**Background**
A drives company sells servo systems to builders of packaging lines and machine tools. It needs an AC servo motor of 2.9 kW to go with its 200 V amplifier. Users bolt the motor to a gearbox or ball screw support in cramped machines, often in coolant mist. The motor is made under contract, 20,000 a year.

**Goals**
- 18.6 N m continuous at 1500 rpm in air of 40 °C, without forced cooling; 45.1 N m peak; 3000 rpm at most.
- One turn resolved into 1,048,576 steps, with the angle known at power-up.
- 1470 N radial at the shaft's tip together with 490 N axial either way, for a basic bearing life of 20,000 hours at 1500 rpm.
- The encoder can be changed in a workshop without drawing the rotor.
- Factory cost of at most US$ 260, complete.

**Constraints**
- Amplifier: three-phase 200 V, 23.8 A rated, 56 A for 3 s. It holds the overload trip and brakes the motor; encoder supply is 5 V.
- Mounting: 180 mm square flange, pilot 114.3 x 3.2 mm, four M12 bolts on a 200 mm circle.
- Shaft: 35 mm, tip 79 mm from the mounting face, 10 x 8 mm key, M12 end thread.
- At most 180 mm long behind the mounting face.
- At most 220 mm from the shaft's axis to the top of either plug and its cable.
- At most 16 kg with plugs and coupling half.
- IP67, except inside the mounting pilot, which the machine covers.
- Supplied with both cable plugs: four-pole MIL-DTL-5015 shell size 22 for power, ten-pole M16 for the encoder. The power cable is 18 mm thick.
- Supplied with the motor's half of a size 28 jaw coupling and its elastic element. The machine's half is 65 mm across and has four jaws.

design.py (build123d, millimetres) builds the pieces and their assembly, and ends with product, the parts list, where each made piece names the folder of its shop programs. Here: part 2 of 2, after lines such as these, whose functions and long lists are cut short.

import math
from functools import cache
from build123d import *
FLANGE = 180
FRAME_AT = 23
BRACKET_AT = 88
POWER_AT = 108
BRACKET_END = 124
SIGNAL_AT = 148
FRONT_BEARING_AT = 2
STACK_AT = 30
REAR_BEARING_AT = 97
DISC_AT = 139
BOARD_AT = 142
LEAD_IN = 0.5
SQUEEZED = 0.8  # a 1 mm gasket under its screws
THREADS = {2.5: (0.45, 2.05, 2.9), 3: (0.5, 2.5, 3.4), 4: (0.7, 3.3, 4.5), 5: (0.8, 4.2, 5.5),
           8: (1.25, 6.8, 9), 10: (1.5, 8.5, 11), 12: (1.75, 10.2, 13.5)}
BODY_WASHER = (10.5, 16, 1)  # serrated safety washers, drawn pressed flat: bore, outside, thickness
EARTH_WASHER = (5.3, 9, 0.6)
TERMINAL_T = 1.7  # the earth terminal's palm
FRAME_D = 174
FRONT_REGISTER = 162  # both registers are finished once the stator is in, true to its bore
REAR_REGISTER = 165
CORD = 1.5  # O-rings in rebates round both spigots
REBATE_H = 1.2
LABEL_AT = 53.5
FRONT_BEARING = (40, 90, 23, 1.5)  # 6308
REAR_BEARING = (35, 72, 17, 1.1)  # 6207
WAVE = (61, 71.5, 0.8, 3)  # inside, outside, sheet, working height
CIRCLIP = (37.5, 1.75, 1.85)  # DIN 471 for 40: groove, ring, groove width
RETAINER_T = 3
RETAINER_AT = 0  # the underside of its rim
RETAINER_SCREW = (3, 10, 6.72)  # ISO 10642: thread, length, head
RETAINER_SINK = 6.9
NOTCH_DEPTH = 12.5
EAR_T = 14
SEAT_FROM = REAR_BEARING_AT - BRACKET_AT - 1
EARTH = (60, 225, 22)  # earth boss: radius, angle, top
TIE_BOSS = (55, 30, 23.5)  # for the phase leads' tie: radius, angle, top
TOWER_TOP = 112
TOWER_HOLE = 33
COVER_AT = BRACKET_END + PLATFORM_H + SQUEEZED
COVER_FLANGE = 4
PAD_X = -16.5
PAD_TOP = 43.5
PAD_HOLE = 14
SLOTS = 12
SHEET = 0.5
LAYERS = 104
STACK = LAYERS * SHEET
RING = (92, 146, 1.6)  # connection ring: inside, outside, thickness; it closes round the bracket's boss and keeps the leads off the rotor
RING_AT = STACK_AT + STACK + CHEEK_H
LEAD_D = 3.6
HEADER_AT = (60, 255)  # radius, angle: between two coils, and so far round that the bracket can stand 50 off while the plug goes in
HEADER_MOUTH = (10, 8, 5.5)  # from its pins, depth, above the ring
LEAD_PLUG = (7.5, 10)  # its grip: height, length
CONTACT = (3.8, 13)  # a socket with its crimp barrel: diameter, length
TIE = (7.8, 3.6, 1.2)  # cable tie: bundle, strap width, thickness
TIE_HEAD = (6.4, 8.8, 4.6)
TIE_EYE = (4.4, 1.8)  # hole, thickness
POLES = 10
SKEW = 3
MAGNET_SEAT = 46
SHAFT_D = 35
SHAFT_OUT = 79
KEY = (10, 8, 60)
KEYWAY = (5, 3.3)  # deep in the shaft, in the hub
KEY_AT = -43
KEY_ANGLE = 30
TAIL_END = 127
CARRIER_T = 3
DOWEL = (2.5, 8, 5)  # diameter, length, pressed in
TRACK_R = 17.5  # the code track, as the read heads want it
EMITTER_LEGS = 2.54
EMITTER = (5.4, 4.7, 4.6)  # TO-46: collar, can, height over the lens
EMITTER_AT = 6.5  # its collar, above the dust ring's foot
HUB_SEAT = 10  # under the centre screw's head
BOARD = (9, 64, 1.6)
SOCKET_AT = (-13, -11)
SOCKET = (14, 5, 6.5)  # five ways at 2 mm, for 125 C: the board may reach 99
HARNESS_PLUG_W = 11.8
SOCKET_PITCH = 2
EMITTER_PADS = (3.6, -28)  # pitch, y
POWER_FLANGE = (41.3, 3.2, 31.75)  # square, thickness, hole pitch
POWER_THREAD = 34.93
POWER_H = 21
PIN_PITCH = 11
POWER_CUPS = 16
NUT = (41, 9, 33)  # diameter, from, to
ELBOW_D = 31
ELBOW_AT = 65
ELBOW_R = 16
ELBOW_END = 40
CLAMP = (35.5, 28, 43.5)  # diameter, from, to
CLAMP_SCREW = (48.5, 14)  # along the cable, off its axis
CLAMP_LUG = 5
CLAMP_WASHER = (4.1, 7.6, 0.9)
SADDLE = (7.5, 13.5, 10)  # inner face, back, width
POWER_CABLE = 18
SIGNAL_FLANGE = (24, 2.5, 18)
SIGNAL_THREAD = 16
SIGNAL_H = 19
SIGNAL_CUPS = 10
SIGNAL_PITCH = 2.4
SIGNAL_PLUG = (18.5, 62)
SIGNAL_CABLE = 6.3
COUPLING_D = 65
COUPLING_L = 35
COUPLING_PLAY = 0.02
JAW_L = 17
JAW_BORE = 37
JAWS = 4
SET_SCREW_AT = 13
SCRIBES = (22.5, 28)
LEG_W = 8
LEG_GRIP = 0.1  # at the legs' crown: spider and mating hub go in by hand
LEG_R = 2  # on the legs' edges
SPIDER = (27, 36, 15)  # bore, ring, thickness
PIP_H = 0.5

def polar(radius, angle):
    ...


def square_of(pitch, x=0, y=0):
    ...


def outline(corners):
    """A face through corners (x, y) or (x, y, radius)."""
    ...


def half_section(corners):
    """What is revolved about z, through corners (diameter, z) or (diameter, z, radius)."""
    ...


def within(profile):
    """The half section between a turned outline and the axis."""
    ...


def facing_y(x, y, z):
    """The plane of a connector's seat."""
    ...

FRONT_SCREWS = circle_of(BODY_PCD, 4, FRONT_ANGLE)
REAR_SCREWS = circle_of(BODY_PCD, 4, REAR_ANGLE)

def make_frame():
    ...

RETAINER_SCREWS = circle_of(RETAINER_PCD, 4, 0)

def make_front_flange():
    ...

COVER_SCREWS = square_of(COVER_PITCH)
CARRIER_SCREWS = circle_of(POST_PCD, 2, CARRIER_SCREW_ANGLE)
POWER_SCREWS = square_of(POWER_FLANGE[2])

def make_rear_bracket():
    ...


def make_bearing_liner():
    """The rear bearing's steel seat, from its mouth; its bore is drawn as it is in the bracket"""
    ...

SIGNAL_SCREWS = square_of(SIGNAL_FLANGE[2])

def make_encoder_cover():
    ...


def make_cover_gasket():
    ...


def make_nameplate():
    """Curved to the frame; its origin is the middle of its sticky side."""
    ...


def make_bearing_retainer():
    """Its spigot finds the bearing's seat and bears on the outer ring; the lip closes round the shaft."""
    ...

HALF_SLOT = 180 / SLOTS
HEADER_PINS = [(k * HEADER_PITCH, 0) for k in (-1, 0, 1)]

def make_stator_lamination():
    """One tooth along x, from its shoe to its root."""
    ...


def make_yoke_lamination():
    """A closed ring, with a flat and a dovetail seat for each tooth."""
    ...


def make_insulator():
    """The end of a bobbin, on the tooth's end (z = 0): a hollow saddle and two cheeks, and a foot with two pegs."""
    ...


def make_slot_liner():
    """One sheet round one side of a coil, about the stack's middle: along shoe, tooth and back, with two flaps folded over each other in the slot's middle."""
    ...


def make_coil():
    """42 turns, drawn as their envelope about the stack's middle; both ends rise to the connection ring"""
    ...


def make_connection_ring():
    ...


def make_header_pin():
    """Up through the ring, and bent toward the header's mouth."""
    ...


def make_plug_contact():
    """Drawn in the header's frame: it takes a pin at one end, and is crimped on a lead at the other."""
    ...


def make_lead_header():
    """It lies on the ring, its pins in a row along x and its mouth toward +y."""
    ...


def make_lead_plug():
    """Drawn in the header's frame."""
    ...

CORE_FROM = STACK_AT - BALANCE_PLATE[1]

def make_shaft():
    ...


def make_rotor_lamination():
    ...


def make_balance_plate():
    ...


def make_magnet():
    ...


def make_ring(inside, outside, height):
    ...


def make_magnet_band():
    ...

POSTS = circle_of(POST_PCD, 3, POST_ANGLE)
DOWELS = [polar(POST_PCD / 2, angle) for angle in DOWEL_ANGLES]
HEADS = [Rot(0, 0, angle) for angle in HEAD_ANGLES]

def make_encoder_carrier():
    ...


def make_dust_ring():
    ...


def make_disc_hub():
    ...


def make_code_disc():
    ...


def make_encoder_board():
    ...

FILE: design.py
def make_emitter():
    collar, can, high = EMITTER
    with BuildPart() as emitter:
        revolve(within([(collar, 0), (collar, 0.5), (can, 0.5), (can, high - 1), (can - 0.7, high - 1), (can - 0.7, high, 0.95)]), Axis.Z)
        with GridLocations(EMITTER_LEGS, 0, 2, 1):
            Box(0.5, 0.5, 4, align=(Align.CENTER, Align.CENTER, Align.MAX))
    return emitter.part


def harness_plug_section():
    """Keyed by a rib on one side."""
    with BuildSketch() as section:
        Rectangle(HARNESS_PLUG_W - 1, SOCKET[1] - 1.8)
        with Locations((0, SOCKET[1] / 2 - 0.9)):
            Rectangle(4, 0.8)
    return section.sketch


def make_board_socket():
    with BuildPart() as socket:
        Box(*SOCKET, align=(Align.CENTER, Align.CENTER, Align.MIN))
        extrude(Plane.XY.offset(SOCKET[2]) * harness_plug_section(), -5, mode=Mode.SUBTRACT)
    return socket.part


def make_harness_plug():
    with BuildPart() as plug:
        extrude(harness_plug_section(), 5)
        with Locations((0, 0, 5)):
            Box(HARNESS_PLUG_W, SOCKET[1] - 1, 1.8, align=(Align.CENTER, Align.CENTER, Align.MIN))
        with Locations((0, 0, 6.8)), GridLocations(SOCKET_PITCH, 0, 5, 1):
            Hole(0.6, 3)
    return plug.part


# ======================================================================= coupling

COUPLING_BORE = [(JAW_BORE, COUPLING_L + JAW_L), (JAW_BORE, COUPLING_L), (SHAFT_D + COUPLING_PLAY + 1, COUPLING_L), (SHAFT_D + COUPLING_PLAY, COUPLING_L - LEAD_IN),
                 (SHAFT_D + COUPLING_PLAY, 1), (SHAFT_D + COUPLING_PLAY + 2, 0)]
COUPLING_OUTSIDE = [(COUPLING_D - 1, COUPLING_L + JAW_L), (COUPLING_D, COUPLING_L + JAW_L - LEAD_IN), (COUPLING_D, LEAD_IN), (COUPLING_D - 1, 0)]
SCRIBE = (0.5, 0.15)  # width, depth
JAW_PITCH = 360 / JAWS
JAW_FLANK = (LEG_W - LEG_GRIP) / 2  # from the middle of the leg beside it
JAW_APEX = JAW_FLANK / math.sin(math.radians(JAW_PITCH / 4))


def jaw_corners(reach):
    """A jaw along x: where its flanks meet, and a point so far out on each."""
    dx, dy = polar(reach, JAW_PITCH / 4)
    return [(JAW_APEX, 0), (JAW_APEX + dx, -dy), (JAW_APEX + dx, dy)]


def make_coupling_hub():
    """The keyway lies at +x, between two jaws."""
    with BuildPart() as hub:
        revolve(within(COUPLING_OUTSIDE), Axis.Z)
        revolve(within(COUPLING_BORE), Axis.Z, mode=Mode.SUBTRACT)
        with BuildSketch(Plane.XY.offset(COUPLING_L)):
            Circle(COUPLING_D / 2 + 1)
            with PolarLocations(0, JAWS, JAW_PITCH / 2):
                add(outline(jaw_corners(COUPLING_D / 2)), mode=Mode.SUBTRACT)
        extrude(amount=JAW_L, mode=Mode.SUBTRACT)
        for z in SCRIBES:
            floor = COUPLING_D - 2 * SCRIBE[1]
            revolve(half_section([(floor, z), (COUPLING_D, z), (COUPLING_D, z + SCRIBE[0]), (floor, z + SCRIBE[0])]), Axis.Z, mode=Mode.SUBTRACT)
        with BuildSketch():
            Rectangle(SHAFT_D / 2 + KEYWAY[1], KEY[0], align=(Align.MIN, Align.CENTER))
        extrude(amount=COUPLING_L, mode=Mode.SUBTRACT)
        with BuildSketch(Plane.YZ):
            with Locations((0, SET_SCREW_AT)):
                Circle(8 / 2)
        extrude(amount=COUPLING_D / 2, mode=Mode.SUBTRACT)
    return hub.part


def make_spider():
    """Eight legs about the parting plane z = 0; low pips seat it on the hub's face."""
    bore, ring, thick = SPIDER
    with BuildPart() as spider:
        with BuildSketch() as star:
            with PolarLocations(0, JAWS, 0, 180):
                Rectangle(COUPLING_D, LEG_W)
            Circle(COUPLING_D / 2 - 0.3, mode=Mode.INTERSECT)
            fillet([v for v in star.vertices() if math.hypot(v.X, v.Y) > ring / 2], LEG_R + 0.5)
            Circle(ring / 2)
            Circle(bore / 2, mode=Mode.SUBTRACT)
        extrude(amount=thick / 2, taper=0.5)
        fillet(spider.faces().sort_by(Axis.Z)[-1].outer_wire().edges(), LEG_R)
        with Locations((0, 0, thick / 2)), PolarLocations(COUPLING_D / 2 - 6, JAWS):
            Cone(1.8, 1.3, PIP_H, align=(Align.CENTER, Align.CENTER, Align.MIN))
        mirror(about=Plane.XY)
    return spider.part


# ======================================================================= connectors

POWER_PINS = square_of(PIN_PITCH)
SIGNAL_PINS = [((k - (n - 1) / 2) * SIGNAL_PITCH, row * SIGNAL_PITCH) for row, n in ((-1, 3), (0, 4), (1, 3)) for k in range(n)]


def flange_plate(sizes, hole):
    side, _, pitch = sizes
    with BuildSketch() as plate:
        RectangleRounded(side, side, (side - pitch) / 2 - 0.5)
        with Locations(*square_of(pitch)):
            Circle(hole / 2, mode=Mode.SUBTRACT)
    return plate.sketch


def make_flange_gasket(sizes, hole, bore):
    with BuildPart() as gasket:
        extrude(flange_plate(sizes, hole), 1)
        Hole(bore / 2)
    return gasket.part


def make_power_receptacle():
    with BuildPart() as receptacle:
        extrude(flange_plate(POWER_FLANGE, THREADS[3][2]), POWER_FLANGE[1])
        revolve(within([(31, -7), (31, 1), (POWER_THREAD, 1), (POWER_THREAD, POWER_H), (29, POWER_H), (29, 6)]), Axis.Z)
        with Locations((0, 14, 6)):  # key
            Box(2, 2, POWER_H - 6, align=(Align.CENTER, Align.CENTER, Align.MIN))
        with BuildSketch(Plane.XY.offset(6)), Locations(*POWER_PINS):
            Circle(1.8)
        extrude(amount=13)
        with BuildSketch(Plane.XY.offset(-7)), Locations(*POWER_PINS):  # solder cups
            Circle(3.2)
            Circle(2.3, mode=Mode.SUBTRACT)
        extrude(amount=7 - POWER_CUPS)
    return receptacle.part


def make_power_plug():
    """The elbow turns toward +x."""
    rise = ELBOW_AT - ELBOW_R
    with BuildPart() as plug:
        revolve(within([(28.8, 6.3), (28.8, POWER_H), (34.5, POWER_H), (34.5, POWER_H + 3), (ELBOW_D, POWER_H + 3), (ELBOW_D, NUT[2]),
                        (37.5, NUT[2]), (37.5, NUT[2] + 5, 2), (ELBOW_D, NUT[2] + 6), (ELBOW_D, rise), (ELBOW_D - 5, rise), (ELBOW_D - 5, POWER_H + 3)]), Axis.Z)
        with BuildLine(Plane.XZ) as way:
            JernArc((0, rise), (0, 1), ELBOW_R, -90)
            Line((ELBOW_R, ELBOW_AT), (ELBOW_END, ELBOW_AT))
        with BuildSketch(Plane.XY.offset(rise)):
            Circle(ELBOW_D / 2)
            with Locations((-ELBOW_D / 2, 0)):  # the seam of its two halves
                Rectangle(0.8, 1.6)
            Circle(ELBOW_D / 2 - 2.5, mode=Mode.SUBTRACT)
        sweep(path=way.line)
        with BuildSketch(Plane.YZ.offset(CLAMP[1])), Locations((0, ELBOW_AT)):  # thread 1 3/16-18 UNEF for the clamp
            Circle(ELBOW_D / 2 + 2)
            Circle(30.16 / 2, mode=Mode.SUBTRACT)
        extrude(amount=ELBOW_END - CLAMP[1], mode=Mode.SUBTRACT)
        with Locations((0, 14, 6)):  # keyway
            Box(2.2, 2.2, POWER_H - 6, align=(Align.CENTER, Align.CENTER, Align.MIN), mode=Mode.SUBTRACT)
        with BuildSketch(), Locations(*POWER_PINS):  # socket contacts
            Circle(1.8)
        extrude(amount=20, mode=Mode.SUBTRACT)
    return plug.part


def make_plug_nut():
    outside, start, end = NUT
    with BuildPart() as nut:
        revolve(half_section([(POWER_THREAD, start), (outside, start), (outside, end, 1.5), (ELBOW_D + 0.2, end), (ELBOW_D + 0.2, POWER_H + 3), (POWER_THREAD, POWER_H + 3)]), Axis.Z)
        with BuildSketch(Plane.XY.offset(start)), PolarLocations(outside / 2 + 0.3, 30):
            Circle(0.9)
        extrude(amount=14, mode=Mode.SUBTRACT)
    return nut.part


def make_cable_clamp():
    """Its axis is z, from the nut's mouth; the two lugs stand at +x and -x."""
    outside, start, end = CLAMP
    with BuildPart() as clamp:
        revolve(half_section([(30.16, 0), (outside, 0), (outside, end - start - 3), (outside - 6, end - start), (POWER_CABLE + 1, end - start),
                              (POWER_CABLE + 1, ELBOW_END - start), (30.16, ELBOW_END - start)]), Axis.Z)
        with BuildSketch(), PolarLocations(outside / 2, 6):  # grip ribs
            RectangleRounded(1.6, 2.6, 0.6)
        extrude(amount=end - start - 3.2)
        with BuildSketch(Plane.XZ), Locations(*[(side * CLAMP_SCREW[1], CLAMP_SCREW[0] - start - 2) for side in (1, -1)]):
            RectangleRounded(8, 13, 2)
            with Locations((0, 2)):
                Circle(2.1, mode=Mode.SUBTRACT)
        extrude(amount=CLAMP_LUG / 2, both=True)
        with BuildSketch(Plane.XZ):  # two broad ribs run on into the lugs
            add(outline([(outside / 2 - 2, 0), (outside / 2 + 0.9, 0), (outside / 2 + 0.9, end - start - 3), (CLAMP_SCREW[1] + 2, end - start + 1), (outside / 2 - 2, end - start - 3)]))
            mirror(about=Plane.YZ)
        extrude(amount=CLAMP_LUG / 2, both=True)
    return clamp.part


def make_clamp_saddle():
    face, back, width = SADDLE
    with BuildPart() as saddle:
        with BuildSketch(Plane.XZ.offset(-face)):
            RectangleRounded(2 * CLAMP_SCREW[1] + 9, width, 3)
            with Locations((CLAMP_SCREW[1], 0), (-CLAMP_SCREW[1], 0)):
                Circle(2, mode=Mode.SUBTRACT)
        extrude(amount=face - back)
        fillet(saddle.faces().sort_by(Axis.Y)[-1].outer_wire().edges(), 1.5)
        Hole(POWER_CABLE / 2)
    return saddle.part


def make_signal_receptacle():
    with BuildPart() as receptacle:
        extrude(flange_plate(SIGNAL_FLANGE, THREADS[2.5][2]), SIGNAL_FLANGE[1])
        revolve(within([(12, -6), (12, 1), (SIGNAL_THREAD, 1), (SIGNAL_THREAD, SIGNAL_H), (13, SIGNAL_H), (13, 8)]), Axis.Z)
        with Locations((0, 6.3, 8)):  # key
            Box(1.5, 1.4, SIGNAL_H - 8, align=(Align.CENTER, Align.CENTER, Align.MIN))
        with BuildSketch(Plane.XY.offset(8)), Locations(*SIGNAL_PINS):
            Circle(0.5)
        extrude(amount=7)
        with BuildSketch(Plane.XY.offset(-6)), Locations(*SIGNAL_PINS):  # solder cups
            Circle(0.8)
        extrude(amount=6 - SIGNAL_CUPS)
    return receptacle.part


def make_signal_plug():
    outside, top = SIGNAL_PLUG
    with BuildPart() as plug:
        revolve(within([(12.9, 8.2), (12.9, SIGNAL_H), (SIGNAL_THREAD, SIGNAL_H), (SIGNAL_THREAD, 9), (outside + 1, 9), (outside + 1, 25, 0.6), (outside - 2, 25),
                        (outside - 2, 30), (outside - 0.5, 30), (outside - 0.5, 44), (outside - 2, 44), (outside - 2, 46), (outside, 46), (outside, top, 1.5),
                        (SIGNAL_CABLE + 2.5, top), (SIGNAL_CABLE + 2.5, top - 8), (SIGNAL_CABLE + 2.5, 30)]), Axis.Z)
        with Locations((0, 6.3, 8)):  # keyway
            Box(1.7, 1.6, SIGNAL_H - 8, align=(Align.CENTER, Align.CENTER, Align.MIN), mode=Mode.SUBTRACT)
        with BuildSketch(), Locations(*SIGNAL_PINS):  # socket contacts
            Circle(0.5)
        extrude(amount=16, mode=Mode.SUBTRACT)
    return plug.part


def make_signal_bush():
    return make_ring(SIGNAL_CABLE, SIGNAL_CABLE + 2.5, 12)


def make_earth_terminal():
    with BuildPart() as terminal:
        with BuildSketch():
            with Locations((2.5, 0)):
                SlotOverall(13.5, 8.5)
            Circle(5.3 / 2, mode=Mode.SUBTRACT)
        extrude(amount=TERMINAL_T)
        with BuildSketch(Plane.YZ.offset(8)), Locations((0, 2.4)):
            Circle(2.4)
            Circle(1.55, mode=Mode.SUBTRACT)
        extrude(amount=7.75)
    return terminal.part


# ======================================================================= standard parts

@cache
def make_cap_screw(size, length):
    head, key = {4: (7, 3), 10: (16, 8)}[size]
    with BuildPart() as screw:
        revolve(within([(size - 1, -length), (size, 0.5 - length), (size, 0), (head, 0), (head, size, 0.1 * size)]), Axis.Z)
        with BuildSketch(Plane.XY.offset(size)):
            RegularPolygon(key / 2, 6, major_radius=False)
        extrude(amount=-0.55 * size, mode=Mode.SUBTRACT)
    return screw.part


@cache
def make_pan_screw(size, length):
    head, height = {2.5: (5, 2.1), 3: (5.6, 2.4), 4: (8, 3.1), 5: (9.5, 3.7)}[size]
    with BuildPart() as screw:
        revolve(within([(size - 0.6, -length), (size, 0.3 - length), (size, 0), (head, 0), (head, height, 0.55 * height)]), Axis.Z)
        with BuildSketch(Plane.XY.offset(height)), PolarLocations(0, 2, 0, 180):
            Rectangle(0.5 * head, 0.12 * head)
        extrude(amount=-0.55 * height, mode=Mode.SUBTRACT)
    return screw.part


def make_set_screw():
    with BuildPart() as screw:
        revolve(within([(8, 0), (8, -9), (6, -10)]), Axis.Z)
        with BuildSketch():
            RegularPolygon(2, 6, major_radius=False)
        extrude(amount=-4, mode=Mode.SUBTRACT)
    return screw.part


def make_sunk_screw():
    """ISO 10642; z = 0 is the top of its head."""
    size, length, head = RETAINER_SCREW
    with BuildPart() as screw:
        revolve(within([(size - 0.6, -length), (size, 0.3 - length), (size, (size - head) / 2), (head, 0)]), Axis.Z)
        with BuildSketch():
            RegularPolygon(1, 6, major_radius=False)
        extrude(amount=-1.3, mode=Mode.SUBTRACT)
    return screw.part


def make_dowel():
    d, length, _ = DOWEL
    with BuildPart() as pin:
        revolve(within([(d - 0.2, 0), (d, 0.35), (d, length, 0.16)]), Axis.Z)
    return pin.part


TIE_REACH = TIE[0] / 2 + TIE_HEAD[2] + TIE_EYE[0]  # from the screw to the bundle
TIE_RISE = (TIE[0] + TIE[2] + TIE_HEAD[0]) / 2  # and from the seat


def make_cable_tie():
    """Its eye lies on z = 0 about the origin; the bundle runs along y, at +x."""
    bundle, width, thick = TIE
    hole, r = TIE_EYE[0], bundle / 2
    with BuildPart() as tie:
        with BuildSketch():
            Circle(hole)
            Rectangle(hole + 1, 1.4 * hole, align=(Align.MIN, Align.CENTER))
            Circle(hole / 2, mode=Mode.SUBTRACT)
        extrude(amount=TIE_EYE[1])
        with Locations((hole, 0, 0)):
            Box(*TIE_HEAD[::-1], align=(Align.MIN, Align.CENTER, Align.MIN))
        with BuildSketch(Plane.XZ), Locations((TIE_REACH, TIE_RISE)):
            Circle(r + thick)
            Rectangle(r + thick, r + thick, align=Align.MAX)
            Circle(r, mode=Mode.SUBTRACT)
        extrude(amount=width / 2, both=True)
    return tie.part


def make_key():
    with BuildPart() as key:
        with BuildSketch():
            SlotOverall(KEY[2], KEY[0])
        extrude(amount=KEY[1])
        chamfer(key.faces().sort_by(Axis.Z)[0].edges() + key.faces().sort_by(Axis.Z)[-1].edges(), 0.5)
    return key.part


def make_inner_ring(bore, outside, width, corner):
    height = outside - bore
    with BuildPart() as ring:
        revolve(half_section([(bore, 0, corner), (bore + 0.32 * height, 0), (bore + 0.32 * height, width), (bore, width, corner)]), Axis.Z)
        with Locations((0, 0, width / 2)):  # raceway
            Torus((bore + outside) / 4, 0.15 * height + 0.05, mode=Mode.SUBTRACT)
    return ring.part


def make_outer_ring(bore, outside, width, corner):
    """With two sunken seals, and the balls drawn as the ring that they run through"""
    height = outside - bore
    lip, shoulder = bore + 0.32 * height + 0.2, outside - 0.3 * height
    with BuildPart() as ring:
        revolve(half_section([(lip, 0.6), (shoulder, 0.6), (shoulder, 0), (outside, 0, corner), (outside, width, corner), (shoulder, width), (shoulder, width - 0.6),
                              (lip, width - 0.6), (lip, width - 1.6), (shoulder, width - 1.6), (shoulder, 1.6), (lip, 1.6)]), Axis.Z)
        with Locations((0, 0, width / 2)):
            Torus((bore + outside) / 4, 0.15 * height + 0.02)
    return ring.part


def make_wave_washer():
    inside, outside, thick, high = WAVE
    wave = (high - thick) / 2
    rims = [Edge.make_spline([(*polar(d / 2, a), wave + wave * math.cos(math.radians(3 * a))) for a in range(0, 360, 10)], periodic=True) for d in (inside, outside)]
    with BuildPart() as washer:
        extrude(Face.make_surface_from_curves(*rims), amount=thick, dir=(0, 0, 1))
    return washer.part


def make_circlip():
    inner, across = CIRCLIP[0] / 2, 5.3
    with BuildPart() as ring:
        with BuildSketch():
            with Locations((0, 0.9)):
                Circle(inner + 3.5)
            with Locations((-across, -0.6 * inner), (across, -0.6 * inner)):
                Rectangle(5, inner + 6, align=(Align.CENTER, Align.MAX))
            Circle(inner + 6, mode=Mode.INTERSECT)
            Circle(inner, mode=Mode.SUBTRACT)
            Rectangle(5.6, inner + 12, align=(Align.CENTER, Align.MAX), mode=Mode.SUBTRACT)
            with Locations((-across, -21.6), (across, -21.6)):
                Circle(1.25, mode=Mode.SUBTRACT)
        extrude(amount=CIRCLIP[1])
    return ring.part


def make_o_ring(bore):
    with BuildPart() as ring:
        Torus((bore + CORD) / 2, CORD / 2)
    return ring.part


# ======================================================================= places

MOTOR = Location(Plane((0, 0, FLANGE / 2), x_dir=(0, -1, 0), z_dir=(-1, 0, 0)))
ROTOR = MOTOR * Rot(0, 0, KEY_ANGLE)
OVER = Rot(180, 0, 0)
POWER = MOTOR * Location(facing_y(0, TOWER_TOP + SQUEEZED, POWER_AT))
SIGNAL = MOTOR * Location(facing_y(PAD_X, PAD_TOP + SQUEEZED, SIGNAL_AT))
CLAMP_PLACE = POWER * Location(Plane((CLAMP[1], 0, ELBOW_AT), x_dir=(0, 0, 1), z_dir=(1, 0, 0)))
SADDLE_PLACE = CLAMP_PLACE * Pos(0, 0, CLAMP_SCREW[0] - CLAMP[1])
CLAMP_SEATS = [SADDLE_PLACE * Pos(side * CLAMP_SCREW[1], -SADDLE[1], 0) * Rot(90, 0, 0) for side in (1, -1)]
EARTH_PLACE = MOTOR * Pos(*polar(*EARTH[:2]), BRACKET_AT + EARTH[2]) * Rot(0, 0, EARTH[1] - 80) * OVER
COUPLING = ROTOR * Pos(0, 0, COUPLING_L - SHAFT_OUT) * OVER
TEETH = [MOTOR * Rot(0, 0, 2 * HALF_SLOT * k) for k in range(SLOTS)]
TIE_PLACE = MOTOR * Rot(0, 0, TIE_BOSS[1]) * Pos(TIE_BOSS[0], 0, BRACKET_AT + TIE_BOSS[2]) * OVER
HEADER_PLACE = MOTOR * Rot(0, 0, HEADER_AT[1]) * Pos(HEADER_AT[0], 0, RING_AT + RING[2])
STACK_END = STACK_AT + STACK
DUST_AT = BRACKET_END + CARRIER_T
BOARD_TOP = BOARD_AT + BOARD[2]
GASKET_DIP = (1 - SQUEEZED) / 2
BODY_SEATS = [*(MOTOR * Pos(x, y, NOTCH_DEPTH) * OVER for x, y in FRONT_SCREWS), *(MOTOR * Pos(x, y, BRACKET_AT + EAR_T) for x, y in REAR_SCREWS)]


def at(x, y, z):
    return MOTOR * Pos(x, y, z)


def rotor_layer(i):
    return ROTOR * (Pos(0, 0, STACK_AT + i * SHEET) if i < LAYERS // 2 else Pos(0, 0, STACK_AT + (i + 1) * SHEET) * OVER)


def magnet_place(row, pole):
    return ROTOR * Rot(0, 0, pole * 360 / POLES + SKEW / 2 - row * SKEW) * Pos(MAGNET_SEAT, 0, STACK_AT + row * STACK / 2)


def heading(frame, direction):
    return list(((frame * Pos(*direction)).position - frame.position).normalized())


def way(frame, *points):
    """A cable's points (x, y, z, direction) in a piece's frame."""
    return [["housing", list((frame * Pos(*p[:3])).position), heading(frame, p[3])] for p in points]


def round_at(radius, angle, z):
    """A cable's point as it runs round the axis."""
    return *polar(radius, angle), z, (*polar(1, angle + 90), 0)


def mirrored(points):
    return [(-x, y, z, (-dx, dy, dz)) for x, y, z, (dx, dy, dz) in points]


def copies(name, count, first=1):
    return [f"{name}-{k}" for k in range(first, first + count)]


def put(names, way_out=None, travel=None):
    step = {"put": names if isinstance(names, list) else [names]}
    return {**step, "from": way_out, "travel": travel} if way_out else step


def thread(male, d, pitch, start, end):
    return {"male": male, "d": d, "pitch": pitch, "from": start, "to": end}


if __name__ == "__main__":
    stator_lamination, yoke_lamination, rotor_lamination = make_stator_lamination(), make_yoke_lamination(), make_rotor_lamination()
    insulator, coil, magnet, balance_plate, saddle = make_insulator(), make_coil(), make_magnet(), make_balance_plate(), make_clamp_saddle()
    slot_liner, emitter, dowel, sunk_screw = make_slot_liner(), make_emitter(), make_dowel(), make_sunk_screw()
    body_washer, clamp_washer, header_pin, plug_contact = make_ring(*BODY_WASHER), make_ring(*CLAMP_WASHER), make_header_pin(), make_plug_contact()
    assembly = Compound(children=[
        at(0, 0, FRAME_AT) * make_frame(),  # Frame-1
        MOTOR * make_front_flange(),  # Front flange-1
        at(0, 0, BRACKET_AT) * make_rear_bracket(),  # Rear bracket-1
        at(0, 0, COVER_AT) * make_encoder_cover(),  # Encoder cover-1
        at(0, 0, COVER_AT - SQUEEZED - GASKET_DIP) * make_cover_gasket(),  # Cover gasket-1
        MOTOR * Location(facing_y(0, FRAME_D / 2, LABEL_AT)) * make_nameplate(),  # Nameplate-1
        at(0, 0, FRAME_AT + REBATE_H / 2) * make_o_ring(FRONT_REGISTER),  # Front O-ring-1
        at(0, 0, BRACKET_AT - REBATE_H / 2) * make_o_ring(REAR_REGISTER),  # Rear O-ring-1
        *[seat * body_washer for seat in BODY_SEATS],  # Body washer
        *[seat * Pos(0, 0, BODY_WASHER[2]) * make_cap_screw(10, 30) for seat in BODY_SEATS],  # Body screw
        *[at(x, y, COVER_AT + COVER_FLANGE) * make_pan_screw(3, 10) for x, y in COVER_SCREWS],  # Cover screw
        *[tooth * Pos(0, 0, STACK_AT + i * SHEET) * stator_lamination for tooth in TEETH for i in range(LAYERS)],  # Stator lamination
        *[at(0, 0, STACK_AT + i * SHEET) * yoke_lamination for i in range(LAYERS)],  # Yoke lamination
        *[tooth * end * insulator for tooth in TEETH for end in (Pos(0, 0, STACK_AT) * OVER, Pos(0, 0, STACK_END))],  # Insulator
        *[tooth * Pos(0, 0, STACK_AT + STACK / 2) * coil for tooth in TEETH],  # Coil
        *[tooth * Pos(0, 0, STACK_AT + STACK / 2) * side * slot_liner for tooth in TEETH for side in (Location(), OVER)],  # Slot liner
        at(0, 0, RING_AT) * make_connection_ring(),  # Connection ring-1
        HEADER_PLACE * make_lead_header(),  # Lead header-1
        *[HEADER_PLACE * Pos(x, y) * header_pin for x, y in HEADER_PINS],  # Header pin
        HEADER_PLACE * make_lead_plug(),  # Lead plug-1
        *[HEADER_PLACE * Pos(x, y) * plug_contact for x, y in HEADER_PINS],  # Plug contact
        TIE_PLACE * make_cable_tie(),  # Lead tie-1
        TIE_PLACE * Pos(0, 0, TIE_EYE[1]) * make_pan_screw(4, 8),  # Tie screw-1
        ROTOR * make_shaft(),  # Shaft-1
        *[rotor_layer(i) * rotor_lamination for i in range(LAYERS)],  # Rotor lamination
        *[ROTOR * Pos(0, 0, z) * balance_plate for z in (CORE_FROM, STACK_END)],  # Balance plate
        *[magnet_place(row, pole) * magnet for row in range(2) for pole in range(POLES)],  # Magnet
        ROTOR * Pos(0, 0, STACK_AT) * make_magnet_band(),  # Magnet band-1
        at(0, 0, FRONT_BEARING_AT) * make_inner_ring(*FRONT_BEARING),  # Front bearing inner ring-1
        at(0, 0, FRONT_BEARING_AT) * make_outer_ring(*FRONT_BEARING),  # Front bearing outer ring-1
        at(0, 0, REAR_BEARING_AT) * make_inner_ring(*REAR_BEARING),  # Rear bearing inner ring-1
        at(0, 0, REAR_BEARING_AT) * make_outer_ring(*REAR_BEARING),  # Rear bearing outer ring-1
        at(0, 0, FRONT_BEARING_AT - CIRCLIP[1]) * make_circlip(),  # Circlip-1
        at(0, 0, REAR_BEARING_AT + REAR_BEARING[2]) * make_wave_washer(),  # Wave washer-1
        at(0, 0, BRACKET_AT + SEAT_FROM) * make_bearing_liner(),  # Bearing liner-1
        at(0, 0, RETAINER_AT) * OVER * make_bearing_retainer(),  # Bearing retainer-1
        *[at(x, y, RETAINER_AT - RETAINER_T + (RETAINER_SINK - RETAINER_SCREW[2]) / 2) * OVER * sunk_screw for x, y in RETAINER_SCREWS],  # Retainer screw
        at(0, 0, BRACKET_END) * make_encoder_carrier(),  # Encoder carrier-1
        *[at(x, y, DUST_AT) * make_pan_screw(3, 8) for x, y in CARRIER_SCREWS],  # Carrier screw
        at(0, 0, DUST_AT) * make_dust_ring(),  # Dust ring-1
        *[MOTOR * head * Pos(0, -TRACK_R, DUST_AT + EMITTER_AT) * emitter for head in HEADS],  # Emitter
        *[at(x, y, BOARD_AT - DOWEL[2]) * dowel for x, y in DOWELS],  # Board dowel
        ROTOR * Pos(0, 0, TAIL_END) * make_disc_hub(),  # Disc hub-1
        ROTOR * Pos(0, 0, DISC_AT) * make_code_disc(),  # Code disc-1
        ROTOR * Pos(0, 0, TAIL_END + HUB_SEAT) * make_cap_screw(4, 12),  # Disc screw-1
        at(0, 0, BOARD_AT) * make_encoder_board(),  # Encoder board-1
        *[at(x, y, BOARD_TOP) * make_pan_screw(2.5, 6) for x, y in POSTS],  # Board screw
        at(*SOCKET_AT, BOARD_TOP) * make_board_socket(),  # Board socket-1
        at(*SOCKET_AT, BOARD_TOP + SOCKET[2] - 5) * make_harness_plug(),  # Harness plug-1
        EARTH_PLACE * make_earth_terminal(),  # Earth terminal-1
        EARTH_PLACE * Pos(0, 0, TERMINAL_T) * make_ring(*EARTH_WASHER),  # Earth washer-1
        EARTH_PLACE * Pos(0, 0, TERMINAL_T + EARTH_WASHER[2]) * make_pan_screw(5, 8),  # Earth screw-1
        POWER * Pos(0, 0, GASKET_DIP - 1) * make_flange_gasket(POWER_FLANGE, THREADS[3][2], TOWER_HOLE),  # Power gasket-1
        POWER * make_power_receptacle(),  # Power receptacle-1
        *[POWER * Pos(x, y, POWER_FLANGE[1]) * make_pan_screw(3, 10) for x, y in POWER_SCREWS],  # Cover screw
        POWER * make_power_plug(),  # Power plug-1
        POWER * make_plug_nut(),  # Power plug nut-1
        CLAMP_PLACE * make_cable_clamp(),  # Cable clamp-1
        *[SADDLE_PLACE * Rot(0, 0, turn) * saddle for turn in (0, 180)],  # Clamp saddle
        *[seat * clamp_washer for seat in CLAMP_SEATS],  # Clamp washer
        *[seat * Pos(0, 0, CLAMP_WASHER[2]) * make_pan_screw(4, 28) for seat in CLAMP_SEATS],  # Clamp screw
        SIGNAL * Pos(0, 0, GASKET_DIP - 1) * make_flange_gasket(SIGNAL_FLANGE, THREADS[2.5][2], PAD_HOLE),  # Signal gasket-1
        SIGNAL * make_signal_receptacle(),  # Signal receptacle-1
        *[SIGNAL * Pos(x, y, SIGNAL_FLANGE[1]) * make_pan_screw(2.5, 8) for x, y in SIGNAL_SCREWS],  # Signal screw
        SIGNAL * make_signal_plug(),  # Signal plug-1

        SIGNAL * Pos(0, 0, SIGNAL_PLUG[1] - 10) * make_signal_bush(),  # Signal plug bush-1
        ROTOR * Location(Plane((SHAFT_D / 2 - KEYWAY[0], 0, KEY_AT), x_dir=(0, 0, 1), z_dir=(1, 0, 0))) * make_key(),  # Key-1
        COUPLING * make_coupling_hub(),  # Coupling hub-1
        COUPLING * Pos(SHAFT_D / 2 - KEYWAY[0] + KEY[1] + 10, 0, SET_SCREW_AT) * Rot(0, 90, 0) * make_set_screw(),  # Set screw-1
        COUPLING * Pos(0, 0, COUPLING_L + PIP_H + SPIDER[2] / 2) * Rot(0, 0, JAW_PITCH / 4) * make_spider(),  # Spider-1
    ])

    FRONT, BACK, UP = [1, 0, 0], [-1, 0, 0], [0, 0, 1]
    teeth = [copies("Stator lamination", LAYERS, 1 + k * LAYERS) for k in range(SLOTS)]
    yoke = copies("Yoke lamination", LAYERS)
    core = copies("Rotor lamination", LAYERS)
    magnets = copies("Magnet", 2 * POLES)
    front_bearing = "deep-groove ball bearing 6308-2RZ C3, 40 x 90 x 23"
    rear_bearing = "deep-groove ball bearing 6207-2RZ C3, 35 x 72 x 17"
    power_plug = "elbow plug MS3108B22-22S with clamp MS3057-12A, 4 poles, 500 V 46 A"
    signal_plug = "straight encoder plug M16 x 1, 10 poles, 3 A"
    lead_header = "keyed right-angle power header, 3 poles at 7.2 mm, 500 V 30 A, 60 A peak, 150 C"
    lead_plug = "keyed power plug for 4 mm2 leads, 3 poles at 7.2 mm, 500 V 30 A, 60 A peak, 150 C"
    olive = "#4a5530 paint"
    cups = TOWER_TOP + SQUEEZED - POWER_CUPS
    half = PIN_PITCH / 2
    X, Y, Z = (1, 0, 0), (0, 1, 0), (0, 0, 1)
    bundle_r, bundle_z = TIE_BOSS[0] + TIE_REACH, BRACKET_AT + TIE_BOSS[2] - TIE_RISE
    bundle = [(-LEAD_D / 2, -0.29 * LEAD_D), (0, 0.58 * LEAD_D), (LEAD_D / 2, -0.29 * LEAD_D)]  # U, V and W in the tie: outward, rearward
    # U, V and W rise to the cups of pins A, B and C, which run clockwise from the receptacle's key; the earth lead takes D
    tower_ways = [[(26, 60.5, POWER_AT - half, (-0.9, 0.44, 0)), (half, 86, POWER_AT - half, Y), (half, cups + 2, POWER_AT - half, Y)],
                  [round_at(66, 58, POWER_AT + 2), (19, 67, POWER_AT + half, (-0.88, 0.46, 0.1)), (half, 87, POWER_AT + half, Y), (half, cups + 2, POWER_AT + half, Y)],
                  [round_at(bundle_r + 2.2, 52, POWER_AT - 3.5), (12, 70, POWER_AT, (-0.9, 0.4, 0.1)), (-half, 92, POWER_AT + half, Y), (-half, cups + 2, POWER_AT + half, Y)]]
    plug_top = BOARD_TOP + SOCKET[2] + 1
    harness = [(-1.5, 0), (-0.5, 0), (0, -1), (0.5, 0), (1.5, 0)]  # the cups that are wired, in pitches

    product = {
        "name": "AC servo motor, 2.9 kW, 180 mm flange",
        "yearly": 20000,
        "pieces": {
            "Frame": {"folder": "frame", "material": "aluminium 6063-T6", "finish": "black paint"},
            "Front flange": {"folder": "front_flange", "material": "aluminium A380", "finish": "black paint"},
            "Rear bracket": {"folder": "rear_bracket", "material": "aluminium A380", "finish": "black paint"},
            "Encoder cover": {"folder": "encoder_cover", "material": "aluminium A380", "finish": "black paint"},
            "Cover gasket": {"folder": "cover_gasket", "material": "rubber NBR", "finish": "black rubber"},
            "Nameplate": {"folder": "nameplate", "material": "PET", "finish": "white plastic"},
            "Stator lamination": {"folder": "stator_lamination", "material": "electrical steel M400-50A", "finish": "steel"},
            "Yoke lamination": {"folder": "yoke_lamination", "material": "electrical steel M400-50A", "finish": "steel"},
            "Insulator": {"folder": "insulator", "material": "PBT-GF30 V0", "finish": "#e6dcc0 plastic"},
            "Connection ring": {"folder": "connection_ring", "material": "FR4", "finish": "green plastic"},
            "Shaft": {"folder": "shaft", "material": "steel C45", "finish": "bright steel"},
            "Rotor lamination": {"folder": "rotor_lamination", "material": "electrical steel M400-50A", "finish": "steel"},
            "Balance plate": {"folder": "balance_plate", "material": "stainless steel 304", "finish": "stainless steel"},
            "Bearing retainer": {"folder": "bearing_retainer", "material": "aluminium A380", "finish": "aluminium"},
            "Bearing liner": {"folder": "bearing_liner", "material": "steel C45", "finish": "bright steel"},
            "Encoder carrier": {"folder": "encoder_carrier", "material": "aluminium A380", "finish": "aluminium"},
            "Dust ring": {"folder": "dust_ring", "material": "PBT-GF30", "finish": "black plastic"},
            "Disc hub": {"folder": "disc_hub", "material": "aluminium 6061-T6", "finish": "aluminium"},
            "Encoder board": {"folder": "encoder_board", "material": "FR4", "finish": "green plastic"},
            "Coupling hub": {"folder": "coupling_hub", "material": "steel C45", "finish": "bright steel"},
            "Spider": {"folder": "spider", "material": "TPU", "finish": "#c0142a plastic"},
            "Coil": {"bought": "enamelled copper winding wire 1.5 mm, grade 2, class 200, 42 turns to a coil, 12 A", "material": "copper", "finish": "copper", "grams": 116},
            "Slot liner": {"bought": "aramid slot paper 0.25 x 57, class H, creased", "material": "aramid paper", "finish": "#efe6c8 plastic", "grams": 0.8, "flexible": True},
            "Lead header": {"bought": lead_header, "material": "PA46-GF30 V0", "finish": "#e0b020 plastic", "grams": 3},
            "Header pin": {"bought": lead_header, "material": "copper alloy CuNiSi", "finish": "silver", "grams": 0.7},
            "Lead plug": {"bought": lead_plug, "material": "PA46-GF30 V0", "finish": "#e0b020 plastic", "grams": 3},
            "Plug contact": {"bought": lead_plug, "material": "copper alloy CuNiSi", "finish": "silver", "grams": 0.7},
            "Lead tie": {"bought": "cable tie 3.6 x 150, screw eye M4, heat-stabilised nylon for 125 C, 180 N", "material": "PA66", "finish": "black plastic", "grams": 0.8},
            "Magnet": {"bought": "NdFeB N45SH loaf magnet 26 x 26 x 5, nickel plated", "material": "NdFeB", "finish": "nickel", "grams": 20.5},
            "Magnet band": {"bought": "resin-bonded glass banding tape 0.3 mm, class H", "material": "glass fibre", "finish": "#d9c98f plastic", "grams": 9},
            "Front bearing inner ring": {"bought": front_bearing, "material": "bearing steel 100Cr6", "finish": "bright steel", "grams": 190},
            "Front bearing outer ring": {"bought": front_bearing, "material": "bearing steel 100Cr6", "finish": "bright steel", "grams": 445},
            "Rear bearing inner ring": {"bought": rear_bearing, "material": "bearing steel 100Cr6", "finish": "bright steel", "grams": 90},
            "Rear bearing outer ring": {"bought": rear_bearing, "material": "bearing steel 100Cr6", "finish": "bright steel", "grams": 200},
            "Circlip": {"bought": "shaft circlip DIN 471 40 x 1.75, groove 37.5 x 1.85", "material": "spring steel", "finish": "blackened spring steel", "grams": 6, "flexible": True},
            "Wave washer": {"bought": "wave spring washer for bearing 6207, 71.5 x 61 x 0.8, free height 6, 150 N", "material": "spring steel", "finish": "bright steel", "grams": 7},
            "Front O-ring": {"bought": "ORING 162x1.5", "material": "rubber NBR"},
            "Rear O-ring": {"bought": "ORING 165x1.5", "material": "rubber NBR"},
            "Key": {"bought": "parallel key DIN6885 A 10 x 8 x 60, steel C45", "material": "steel C45", "finish": "bright steel", "grams": 36},
            "Board dowel": {"bought": "hardened dowel pin 2.5 m6 x 8, steel, ISO 8734", "material": "hardened steel, 60 HRC", "finish": "ground steel", "grams": 0.3},
            "Body screw": {"bought": "ISO4762 M10x30", "finish": "zinc steel"},
            "Body washer": {"bought": "serrated safety washer S10, 10.5 x 16 x 1", "material": "spring steel", "finish": "zinc steel", "grams": 0.9},
            "Earth washer": {"bought": "serrated safety washer S5, 5.3 x 9 x 0.6", "material": "spring steel", "finish": "zinc steel", "grams": 0.2},
            "Retainer screw": {"bought": "ISO10642 M3x10 with locking patch", "finish": "zinc steel"},
            "Tie screw": {"bought": "ISO7045 M4x8 with locking patch", "finish": "zinc steel"},
            "Disc screw": {"bought": "ISO4762 M4x12 with locking patch", "finish": "zinc steel"},
            "Cover screw": {"bought": "ISO7045 M3x10 with locking patch", "finish": "zinc steel"},
            "Carrier screw": {"bought": "ISO7045 M3x8 with locking patch", "finish": "zinc steel"},
            "Signal screw": {"bought": "ISO7045 M2.5x8 with locking patch", "finish": "zinc steel"},
            "Board screw": {"bought": "ISO7045 M2.5x6 with locking patch", "finish": "zinc steel"},
            "Earth screw": {"bought": "ISO7045 M5x8", "finish": "zinc steel"},
            "Set screw": {"bought": "ISO4026 M8x10 with locking patch", "finish": "blackened steel"},
            "Earth terminal": {"bought": "bare ring terminal 4 mm2, M5", "material": "copper, tinned", "finish": "tin", "grams": 1.5},
            "Code disc": {"bought": "chrome-on-glass nonius code disc 39 x 14 x 1 for iC-PN3924, tracks of 1024, 1023 and 992 lines", "material": "glass", "finish": "clear", "grams": 3},
            "Emitter": {"bought": "collimated infrared encoder LED iC-TL85, TO-46, 850 nm, 1.5 V 20 mA", "material": "steel and glass", "finish": "nickel", "grams": 0.3},
            "Board socket": {"bought": "keyed surface-mount board socket, 5 poles at 2 mm, 2 A, 125 C", "material": "PA46-GF30 V0", "finish": "white plastic", "grams": 0.4},
            "Harness plug": {"bought": "keyed crimp plug for the board socket, 5 poles at 2 mm, 2 A, 125 C", "material": "PA46-GF30 V0", "finish": "#d98a2b plastic", "grams": 0.3},
            "Power gasket": {"bought": "flange gasket for shell size 22, 1 mm", "material": "rubber NBR", "finish": "black rubber", "grams": 1},
            "Signal gasket": {"bought": "gasket for the 24 mm flange, 1 mm", "material": "rubber NBR", "finish": "black rubber", "grams": 0.5},
            "Power receptacle": {"bought": "panel receptacle MS3102A22-22P, 4 poles, 500 V 46 A", "material": "aluminium", "finish": "#2e302c paint", "grams": 48,
                                 "threads": [thread(True, POWER_THREAD, 1.41, [0, 0, POWER_H], [0, 0, 6])]},
            "Power plug": {"bought": power_plug, "material": "aluminium", "finish": olive, "grams": 85},
            "Power plug nut": {"bought": power_plug, "material": "aluminium", "finish": "#39412a paint", "grams": 25,
                               "threads": [thread(False, POWER_THREAD, 1.41, [0, 0, NUT[1]], [0, 0, POWER_H + 2])]},
            "Cable clamp": {"bought": power_plug, "material": "aluminium", "finish": olive, "grams": 20},
            "Clamp saddle": {"bought": power_plug, "material": "aluminium", "finish": olive, "grams": 5},
            "Clamp washer": {"bought": power_plug, "material": "steel", "finish": "#5d6350 paint", "grams": 0.2},
            "Clamp screw": {"bought": power_plug, "material": "steel", "finish": "#5d6350 paint", "grams": 3},
            "Signal receptacle": {"bought": "panel receptacle M16 x 1, flange 24, 10 poles, 3 A", "material": "zinc", "finish": "nickel", "grams": 20,
                                  "threads": [thread(True, SIGNAL_THREAD, 1, [0, 0, SIGNAL_H], [0, 0, 7])]},
            "Signal plug": {"bought": signal_plug, "material": "zinc", "finish": "nickel", "grams": 45,
                            "threads": [thread(False, SIGNAL_THREAD, 1, [0, 0, 9], [0, 0, SIGNAL_H])]},
            "Signal plug bush": {"bought": signal_plug, "material": "rubber NBR", "finish": "black rubber", "grams": 0.5},
        },
        "bodies": {
            "housing": ["Frame-1"],
            "rotor": ["Shaft-1", *core, *magnets, *copies("Balance plate", 2), "Magnet band-1", "Front bearing inner ring-1", "Rear bearing inner ring-1",
                      "Circlip-1", "Disc hub-1", "Code disc-1", "Disc screw-1", "Key-1", "Coupling hub-1", "Set screw-1", "Spider-1"],
        },
        "joints": [{"name": "shaft", "type": "hinge", "on": "housing", "moves": "rotor", "at": [0, 0, FLANGE / 2], "axis": FRONT}],
        "drives": [{"joint": "shaft", "by": ["Coil-1", "Magnet-1"], "rated": 18.6, "peak": 45.1, "speed": 18000, "brake": False}],
        "tools": [{"on": "Coupling hub-1", "at": [SHAFT_OUT, 0, FLANGE / 2], "payload_kg": 150}],
        "joins": [
            *[[a, b, "glue"] for stack in (*teeth, yoke, core) for a, b in zip(stack, stack[1:])],  # baked bonding varnish
            *[[stack[LAYERS // 2], yoke[LAYERS // 2], "glue"] for stack in teeth],
            *[[name, "Frame-1", "press"] for name in yoke],  # shrunk in
            *[[f"Insulator-{2 * k + 1 + end}", teeth[k][-end], "glue"] for k in range(SLOTS) for end in (0, 1)],  # pegged on, then held by winding and varnish
            *[[f"Slot liner-{2 * k + 1 + side}", teeth[k][LAYERS // 2], "glue"] for k in range(SLOTS) for side in (0, 1)],  # wound over, and bonded by the varnish
            *[[f"Coil-{k + 1}", f"Insulator-{2 * k + 1 + end}", "tie"] for k in range(SLOTS) for end in (0, 1)],
            *[[name, "Connection ring-1", "solder"] for name in (*copies("Coil", SLOTS), *copies("Header pin", 3))],
            ["Front bearing outer ring-1", "Front flange-1", "press"], ["Bearing liner-1", "Rear bracket-1", "press"],  # both into the warmed casting
            *[[name, "Encoder carrier-1", "press"] for name in copies("Board dowel", 2)],
            *[[name, "Shaft-1", "press"] for name in (*core, "Front bearing inner ring-1", "Rear bearing inner ring-1")],  # the core on a knurl
            *[[name, core[LAYERS // 4 + k // POLES * LAYERS // 2], "glue"] for k, name in enumerate(magnets)],
            *[["Magnet band-1", name, "glue"] for name in magnets],
            ["Balance plate-1", core[0], "glue"], ["Balance plate-2", core[-1], "glue"],  # with the magnets' epoxy
            ["Nameplate-1", "Frame-1", "glue"], ["Code disc-1", "Disc hub-1", "glue"], ["Dust ring-1", "Encoder carrier-1", "glue"],
            *[[name, "Dust ring-1", "glue"] for name in copies("Emitter", 2)],
            ["Board socket-1", "Encoder board-1", "solder"],
            ["Harness plug-1", "Board socket-1", "press"], ["Lead plug-1", "Lead header-1", "press"],  # held by their contacts and a friction latch
            ["Spider-1", "Coupling hub-1", "clamp"],  # pushed in by hand; its soft legs grip the jaws
        ],
        # Supply rails, both from the servo amplifier, which also holds the overload trip, the dynamic brake and the torque-off input:
        #   three-phase 200 V, 23.8 A rated, 56 A for 3 s: power cable, pins A B C, three 4 mm2 leads, lead plug, connection ring, twelve coils in star (two paths of 11.9 A)
        #   earth: pin D, 4 mm2 lead, ring terminal on the rear bracket
        #   5 V, 0.2 A: encoder cable, five-wire harness (5 V, 0 V, data pair, frame, which ends on a post of the carrier), encoder board; each read head feeds its emitter by two wires
        # The motor has no brake, fan or stop button of its own.
        "cables": [
            *[{"d": LEAD_D, "finish": f"{colour} rubber",
               "through": way(HEADER_PLACE, *((x, HEADER_MOUTH[0] + y, HEADER_MOUTH[2], Y) for y in (CONTACT[1] - HEADER_MOUTH[1] - 1, LEAD_PLUG[1])))
               + way(MOTOR, *(round_at(bundle_r + out, angle, bundle_z + back) for angle in range(TIE_BOSS[1] - 70, TIE_BOSS[1] + 1, 35)), *tower_way)}
              for (x, _), (out, back), tower_way, colour in zip(HEADER_PINS, bundle, tower_ways, ("red", "white", "blue"))],
            {"d": LEAD_D, "finish": "green rubber", "through": way(EARTH_PLACE, (15.75, 0, 2.4, X)) + way(MOTOR, *mirrored([round_at(bundle_r, 0, POWER_AT), round_at(bundle_r - 1, 35, POWER_AT - 2), *tower_ways[0]]))},
            *[{"d": 1, "finish": f"{colour} rubber",  # a loop, so that the cover can be held aside while the plug goes in
               "through": way(MOTOR, (SOCKET_AT[0] + (k - 2) * SOCKET_PITCH, SOCKET_AT[1], plug_top, Z), (SOCKET_AT[0] + (k - 2) * SOCKET_PITCH, SOCKET_AT[1] + 4.5, plug_top + 4.5, Y),
                              (2, 1 - (k - 2) * 1.3, plug_top + 4, X), (11 + (k - 2) * 1.3, 9, plug_top + 2, Y), (1, 17 + (k - 2) * 1.3, plug_top - 1, (-1, 0, 0)))
               + way(SIGNAL, (i * SIGNAL_PITCH, j * SIGNAL_PITCH, -SIGNAL_CUPS - 5, Z), (i * SIGNAL_PITCH, j * SIGNAL_PITCH, -SIGNAL_CUPS, Z))}
              for k, ((i, j), colour) in enumerate(zip(harness, ("red", "black", "green", "blue", "white")))],
            *[{"d": 0.6, "finish": f"{colour} rubber",
               "through": way(MOTOR * head, (side * EMITTER_LEGS / 2, -TRACK_R, DUST_AT + EMITTER_AT - 4, (0, 0, -1)), (side, -TRACK_R - 2.8, DUST_AT - 0.8, (0, -1, 0)),
                              (side, EMITTER_PADS[1] + 3, DUST_AT - 0.8, (0, -1, 0)), (side, EMITTER_PADS[1], DUST_AT + 2.2, Z), (side * EMITTER_PADS[0] / 2, EMITTER_PADS[1], BOARD_AT, Z))}
              for head in HEADS for side, colour in ((1, "red"), (-1, "black"))],
            *[{"d": LEAD_D, "finish": f"{colour} rubber",
               "through": way(POWER, (x, y, POWER_H + 3, Z), (0.7 * x, 0.7 * y, ELBOW_AT - ELBOW_R, Z), (ELBOW_R, 0.7 * y, ELBOW_AT - 0.7 * x, X), (ELBOW_END - 2, 0.7 * y, ELBOW_AT - 0.7 * x, X))}
              for (x, y), colour in zip(POWER_PINS, ("red", "green", "blue", "white"))],
            {"d": POWER_CABLE, "finish": "black rubber", "through": way(POWER, (ELBOW_END - 2, 0, ELBOW_AT, X), (55, 0, ELBOW_AT, X), (105, 9, ELBOW_AT, (1, 0.25, 0)))},
            {"d": SIGNAL_CABLE, "finish": "black rubber", "through": way(SIGNAL, (0, 0, 30, Z), (0, 0, SIGNAL_PLUG[1] + 2, Z), (10, -7, SIGNAL_PLUG[1] + 22, (0.6, -0.5, 0.6)),
                                                                        (43, -35, SIGNAL_PLUG[1] + 50, (0.6, -0.5, 0.55)))},
        ],
        "order": [
            # the liners' flaps stand open for the winder, and are folded over the coil
            *[{"group": f"tooth {k + 1}", "steps": [put(stack[0]), *[put(name, BACK, 5) for name in stack[1:]], put(f"Insulator-{2 * k + 1}", FRONT, 10), put(f"Insulator-{2 * k + 2}", BACK, 10),
                                                   put(f"Slot liner-{2 * k + 1}", heading(TEETH[k], Y), 15), put(f"Slot liner-{2 * k + 2}", heading(TEETH[k] * OVER, Y), 15),
                                                   {"put": [f"Coil-{k + 1}"], "in_place": "wound"}]} for k, stack in enumerate(teeth)],
            {"group": "yoke", "steps": [put(yoke[0]), *[put(name, BACK, 5) for name in yoke[1:]]]},
            {"group": "connection ring", "steps": [put("Connection ring-1"), put(["Lead header-1", *copies("Header pin", 3)], BACK, 5)]},
            # the wound teeth slide into the yoke, and a mandrel trues the bore while their epoxy cures; with the ring soldered on, the stator is dipped in varnish, baked, and tried at 1500 V
            {"group": "stator", "steps": [put("@yoke"), *[put(f"@tooth {k}", BACK, 90) for k in range(1, SLOTS + 1)], put("@connection ring", BACK, 10)]},
            {"group": "flange", "steps": [put("Front flange-1"), put(["Front bearing inner ring-1", "Front bearing outer ring-1"], FRONT, 30)]},
            {"group": "rotor core", "steps": [put(core[0]), *[put(name, BACK, 5) for name in core[1:]]]},
            {"group": "rotor", "steps": [
                put("Shaft-1"), put("Balance plate-1", BACK, 110), put("@rotor core", BACK, 110),
                *[put(name, heading(magnet_place(*divmod(k, POLES)), X), 10) for k, name in enumerate(magnets)], put("Balance plate-2", BACK, 60), {"put": ["Magnet band-1"], "in_place": "wound"},
                put(["Rear bearing inner ring-1", "Rear bearing outer ring-1"], BACK, 40),
                put("@flange", FRONT, 110),  # pressed on by the bearing's inner ring, which lies open
                put("Circlip-1", FRONT, 90), put("Bearing retainer-1", FRONT, 90), put(copies("Retainer screw", 4), FRONT, 20), put("Front O-ring-1", BACK, 115)]},
            # the four leads are soldered to the receptacle on the bench, go down the tower with their ends bare, and are made fast in the open bracket
            {"group": "bracket", "steps": [put("Rear bracket-1"), put("Bearing liner-1", FRONT, 40), put("Power gasket-1", UP, 5), put("Power receptacle-1", UP, 20), put(copies("Cover screw", 4, 5), UP, 30),
                                           put("Earth terminal-1", FRONT, 30), put("Earth washer-1", FRONT, 30), put("Earth screw-1", FRONT, 40), put("Lead tie-1", FRONT, 30), put("Tie screw-1", FRONT, 40),
                                           put("Wave washer-1", FRONT, 40), put("Rear O-ring-1", FRONT, 10)]},
            {"group": "dust ring", "steps": [put("Dust ring-1"), put(copies("Emitter", 2), FRONT, 15)]},
            {"group": "carrier", "steps": [put("Encoder carrier-1"), put(copies("Board dowel", 2), BACK, 10)]},
            {"group": "disc", "steps": [put("Disc hub-1"), put("Code disc-1", BACK, 5)]},
            {"group": "board", "steps": [put("Encoder board-1"), put("Board socket-1", BACK, 5)]},
            {"group": "cover", "steps": [put("Encoder cover-1"), put("Signal gasket-1", UP, 5), put("Signal receptacle-1", UP, 15), put(copies("Signal screw", 4), UP, 25)]},
            # the stator drops into the heated frame, clocked by its slots to the frame's flats; a few degrees do no harm. A fixture guides the rotor against the magnets' pull
            put("Frame-1"), put("@stator", BACK, 80), put("@rotor", FRONT, 120), put(copies("Body washer", 4), FRONT, 15), put(copies("Body screw", 4), FRONT, 45),
            put(["Lead plug-1", *copies("Plug contact", 3)], heading(HEADER_PLACE, Y), 10), put("@bracket", BACK, 55), put(copies("Body washer", 4, 5), BACK, 25), put(copies("Body screw", 4, 5), BACK, 50),
            # the encoder's angle to the magnets and its remaining error are measured on the finished motor, and stored
            put("@carrier", BACK, 20), put(copies("Carrier screw", 2), BACK, 25), put("@dust ring", BACK, 20), put("@disc", BACK, 20), put("Disc screw-1", BACK, 20),
            put("@board", BACK, 10), put(copies("Board screw", 3), BACK, 15), put("Harness plug-1", BACK, 10),
            put("Cover gasket-1", BACK, 25), put("@cover", BACK, 25), put(copies("Cover screw", 4), BACK, 35), put("Nameplate-1", UP, 10),
            put("Key-1", heading(ROTOR, X), 10), put("Coupling hub-1", FRONT, 40), put("Set screw-1", heading(ROTOR, X), 15), put("Spider-1", FRONT, 20),
            put(["Power plug-1", "Power plug nut-1", "Cable clamp-1", *copies("Clamp saddle", 2), *copies("Clamp washer", 2), *copies("Clamp screw", 2)], UP, 20),
            put(["Signal plug-1", "Signal plug bush-1"], UP, 15),
        ],
        "show": [{"move": {"shaft": 90}, "seconds": 0.8}, {"move": {"shaft": 180}, "seconds": 0.8}, {"move": {"shaft": 900}, "seconds": 2.4, "steady": True},
                 {"move": {"shaft": 0}, "seconds": 2}],
        "spec": {
            "grams": 14500,  # 13.5 kg for the bare motor, and an estimated 1 kg for hub, spider and plugs
            "volts": 200, "watts": 2900,
            "ip": 67,  # but for the shaft gap and the retainer, which lie inside the pilot; still missed at the power plug and its clamp, which are not sealed
            "mates": [["Front flange-1", "PCD 200"], ["Shaft-1", "M12"]],
            "loads": [{"on": "Coupling hub-1", "newtons": 1470, "way": [0, 0, -1], "at": [SHAFT_OUT, 0, FLANGE / 2]},
                      {"on": "Shaft-1", "newtons": 490, "way": BACK, "at": [SHAFT_OUT, 0, FLANGE / 2]}, {"joint": "shaft", "newton_metres": 45.1}],
        },
    }
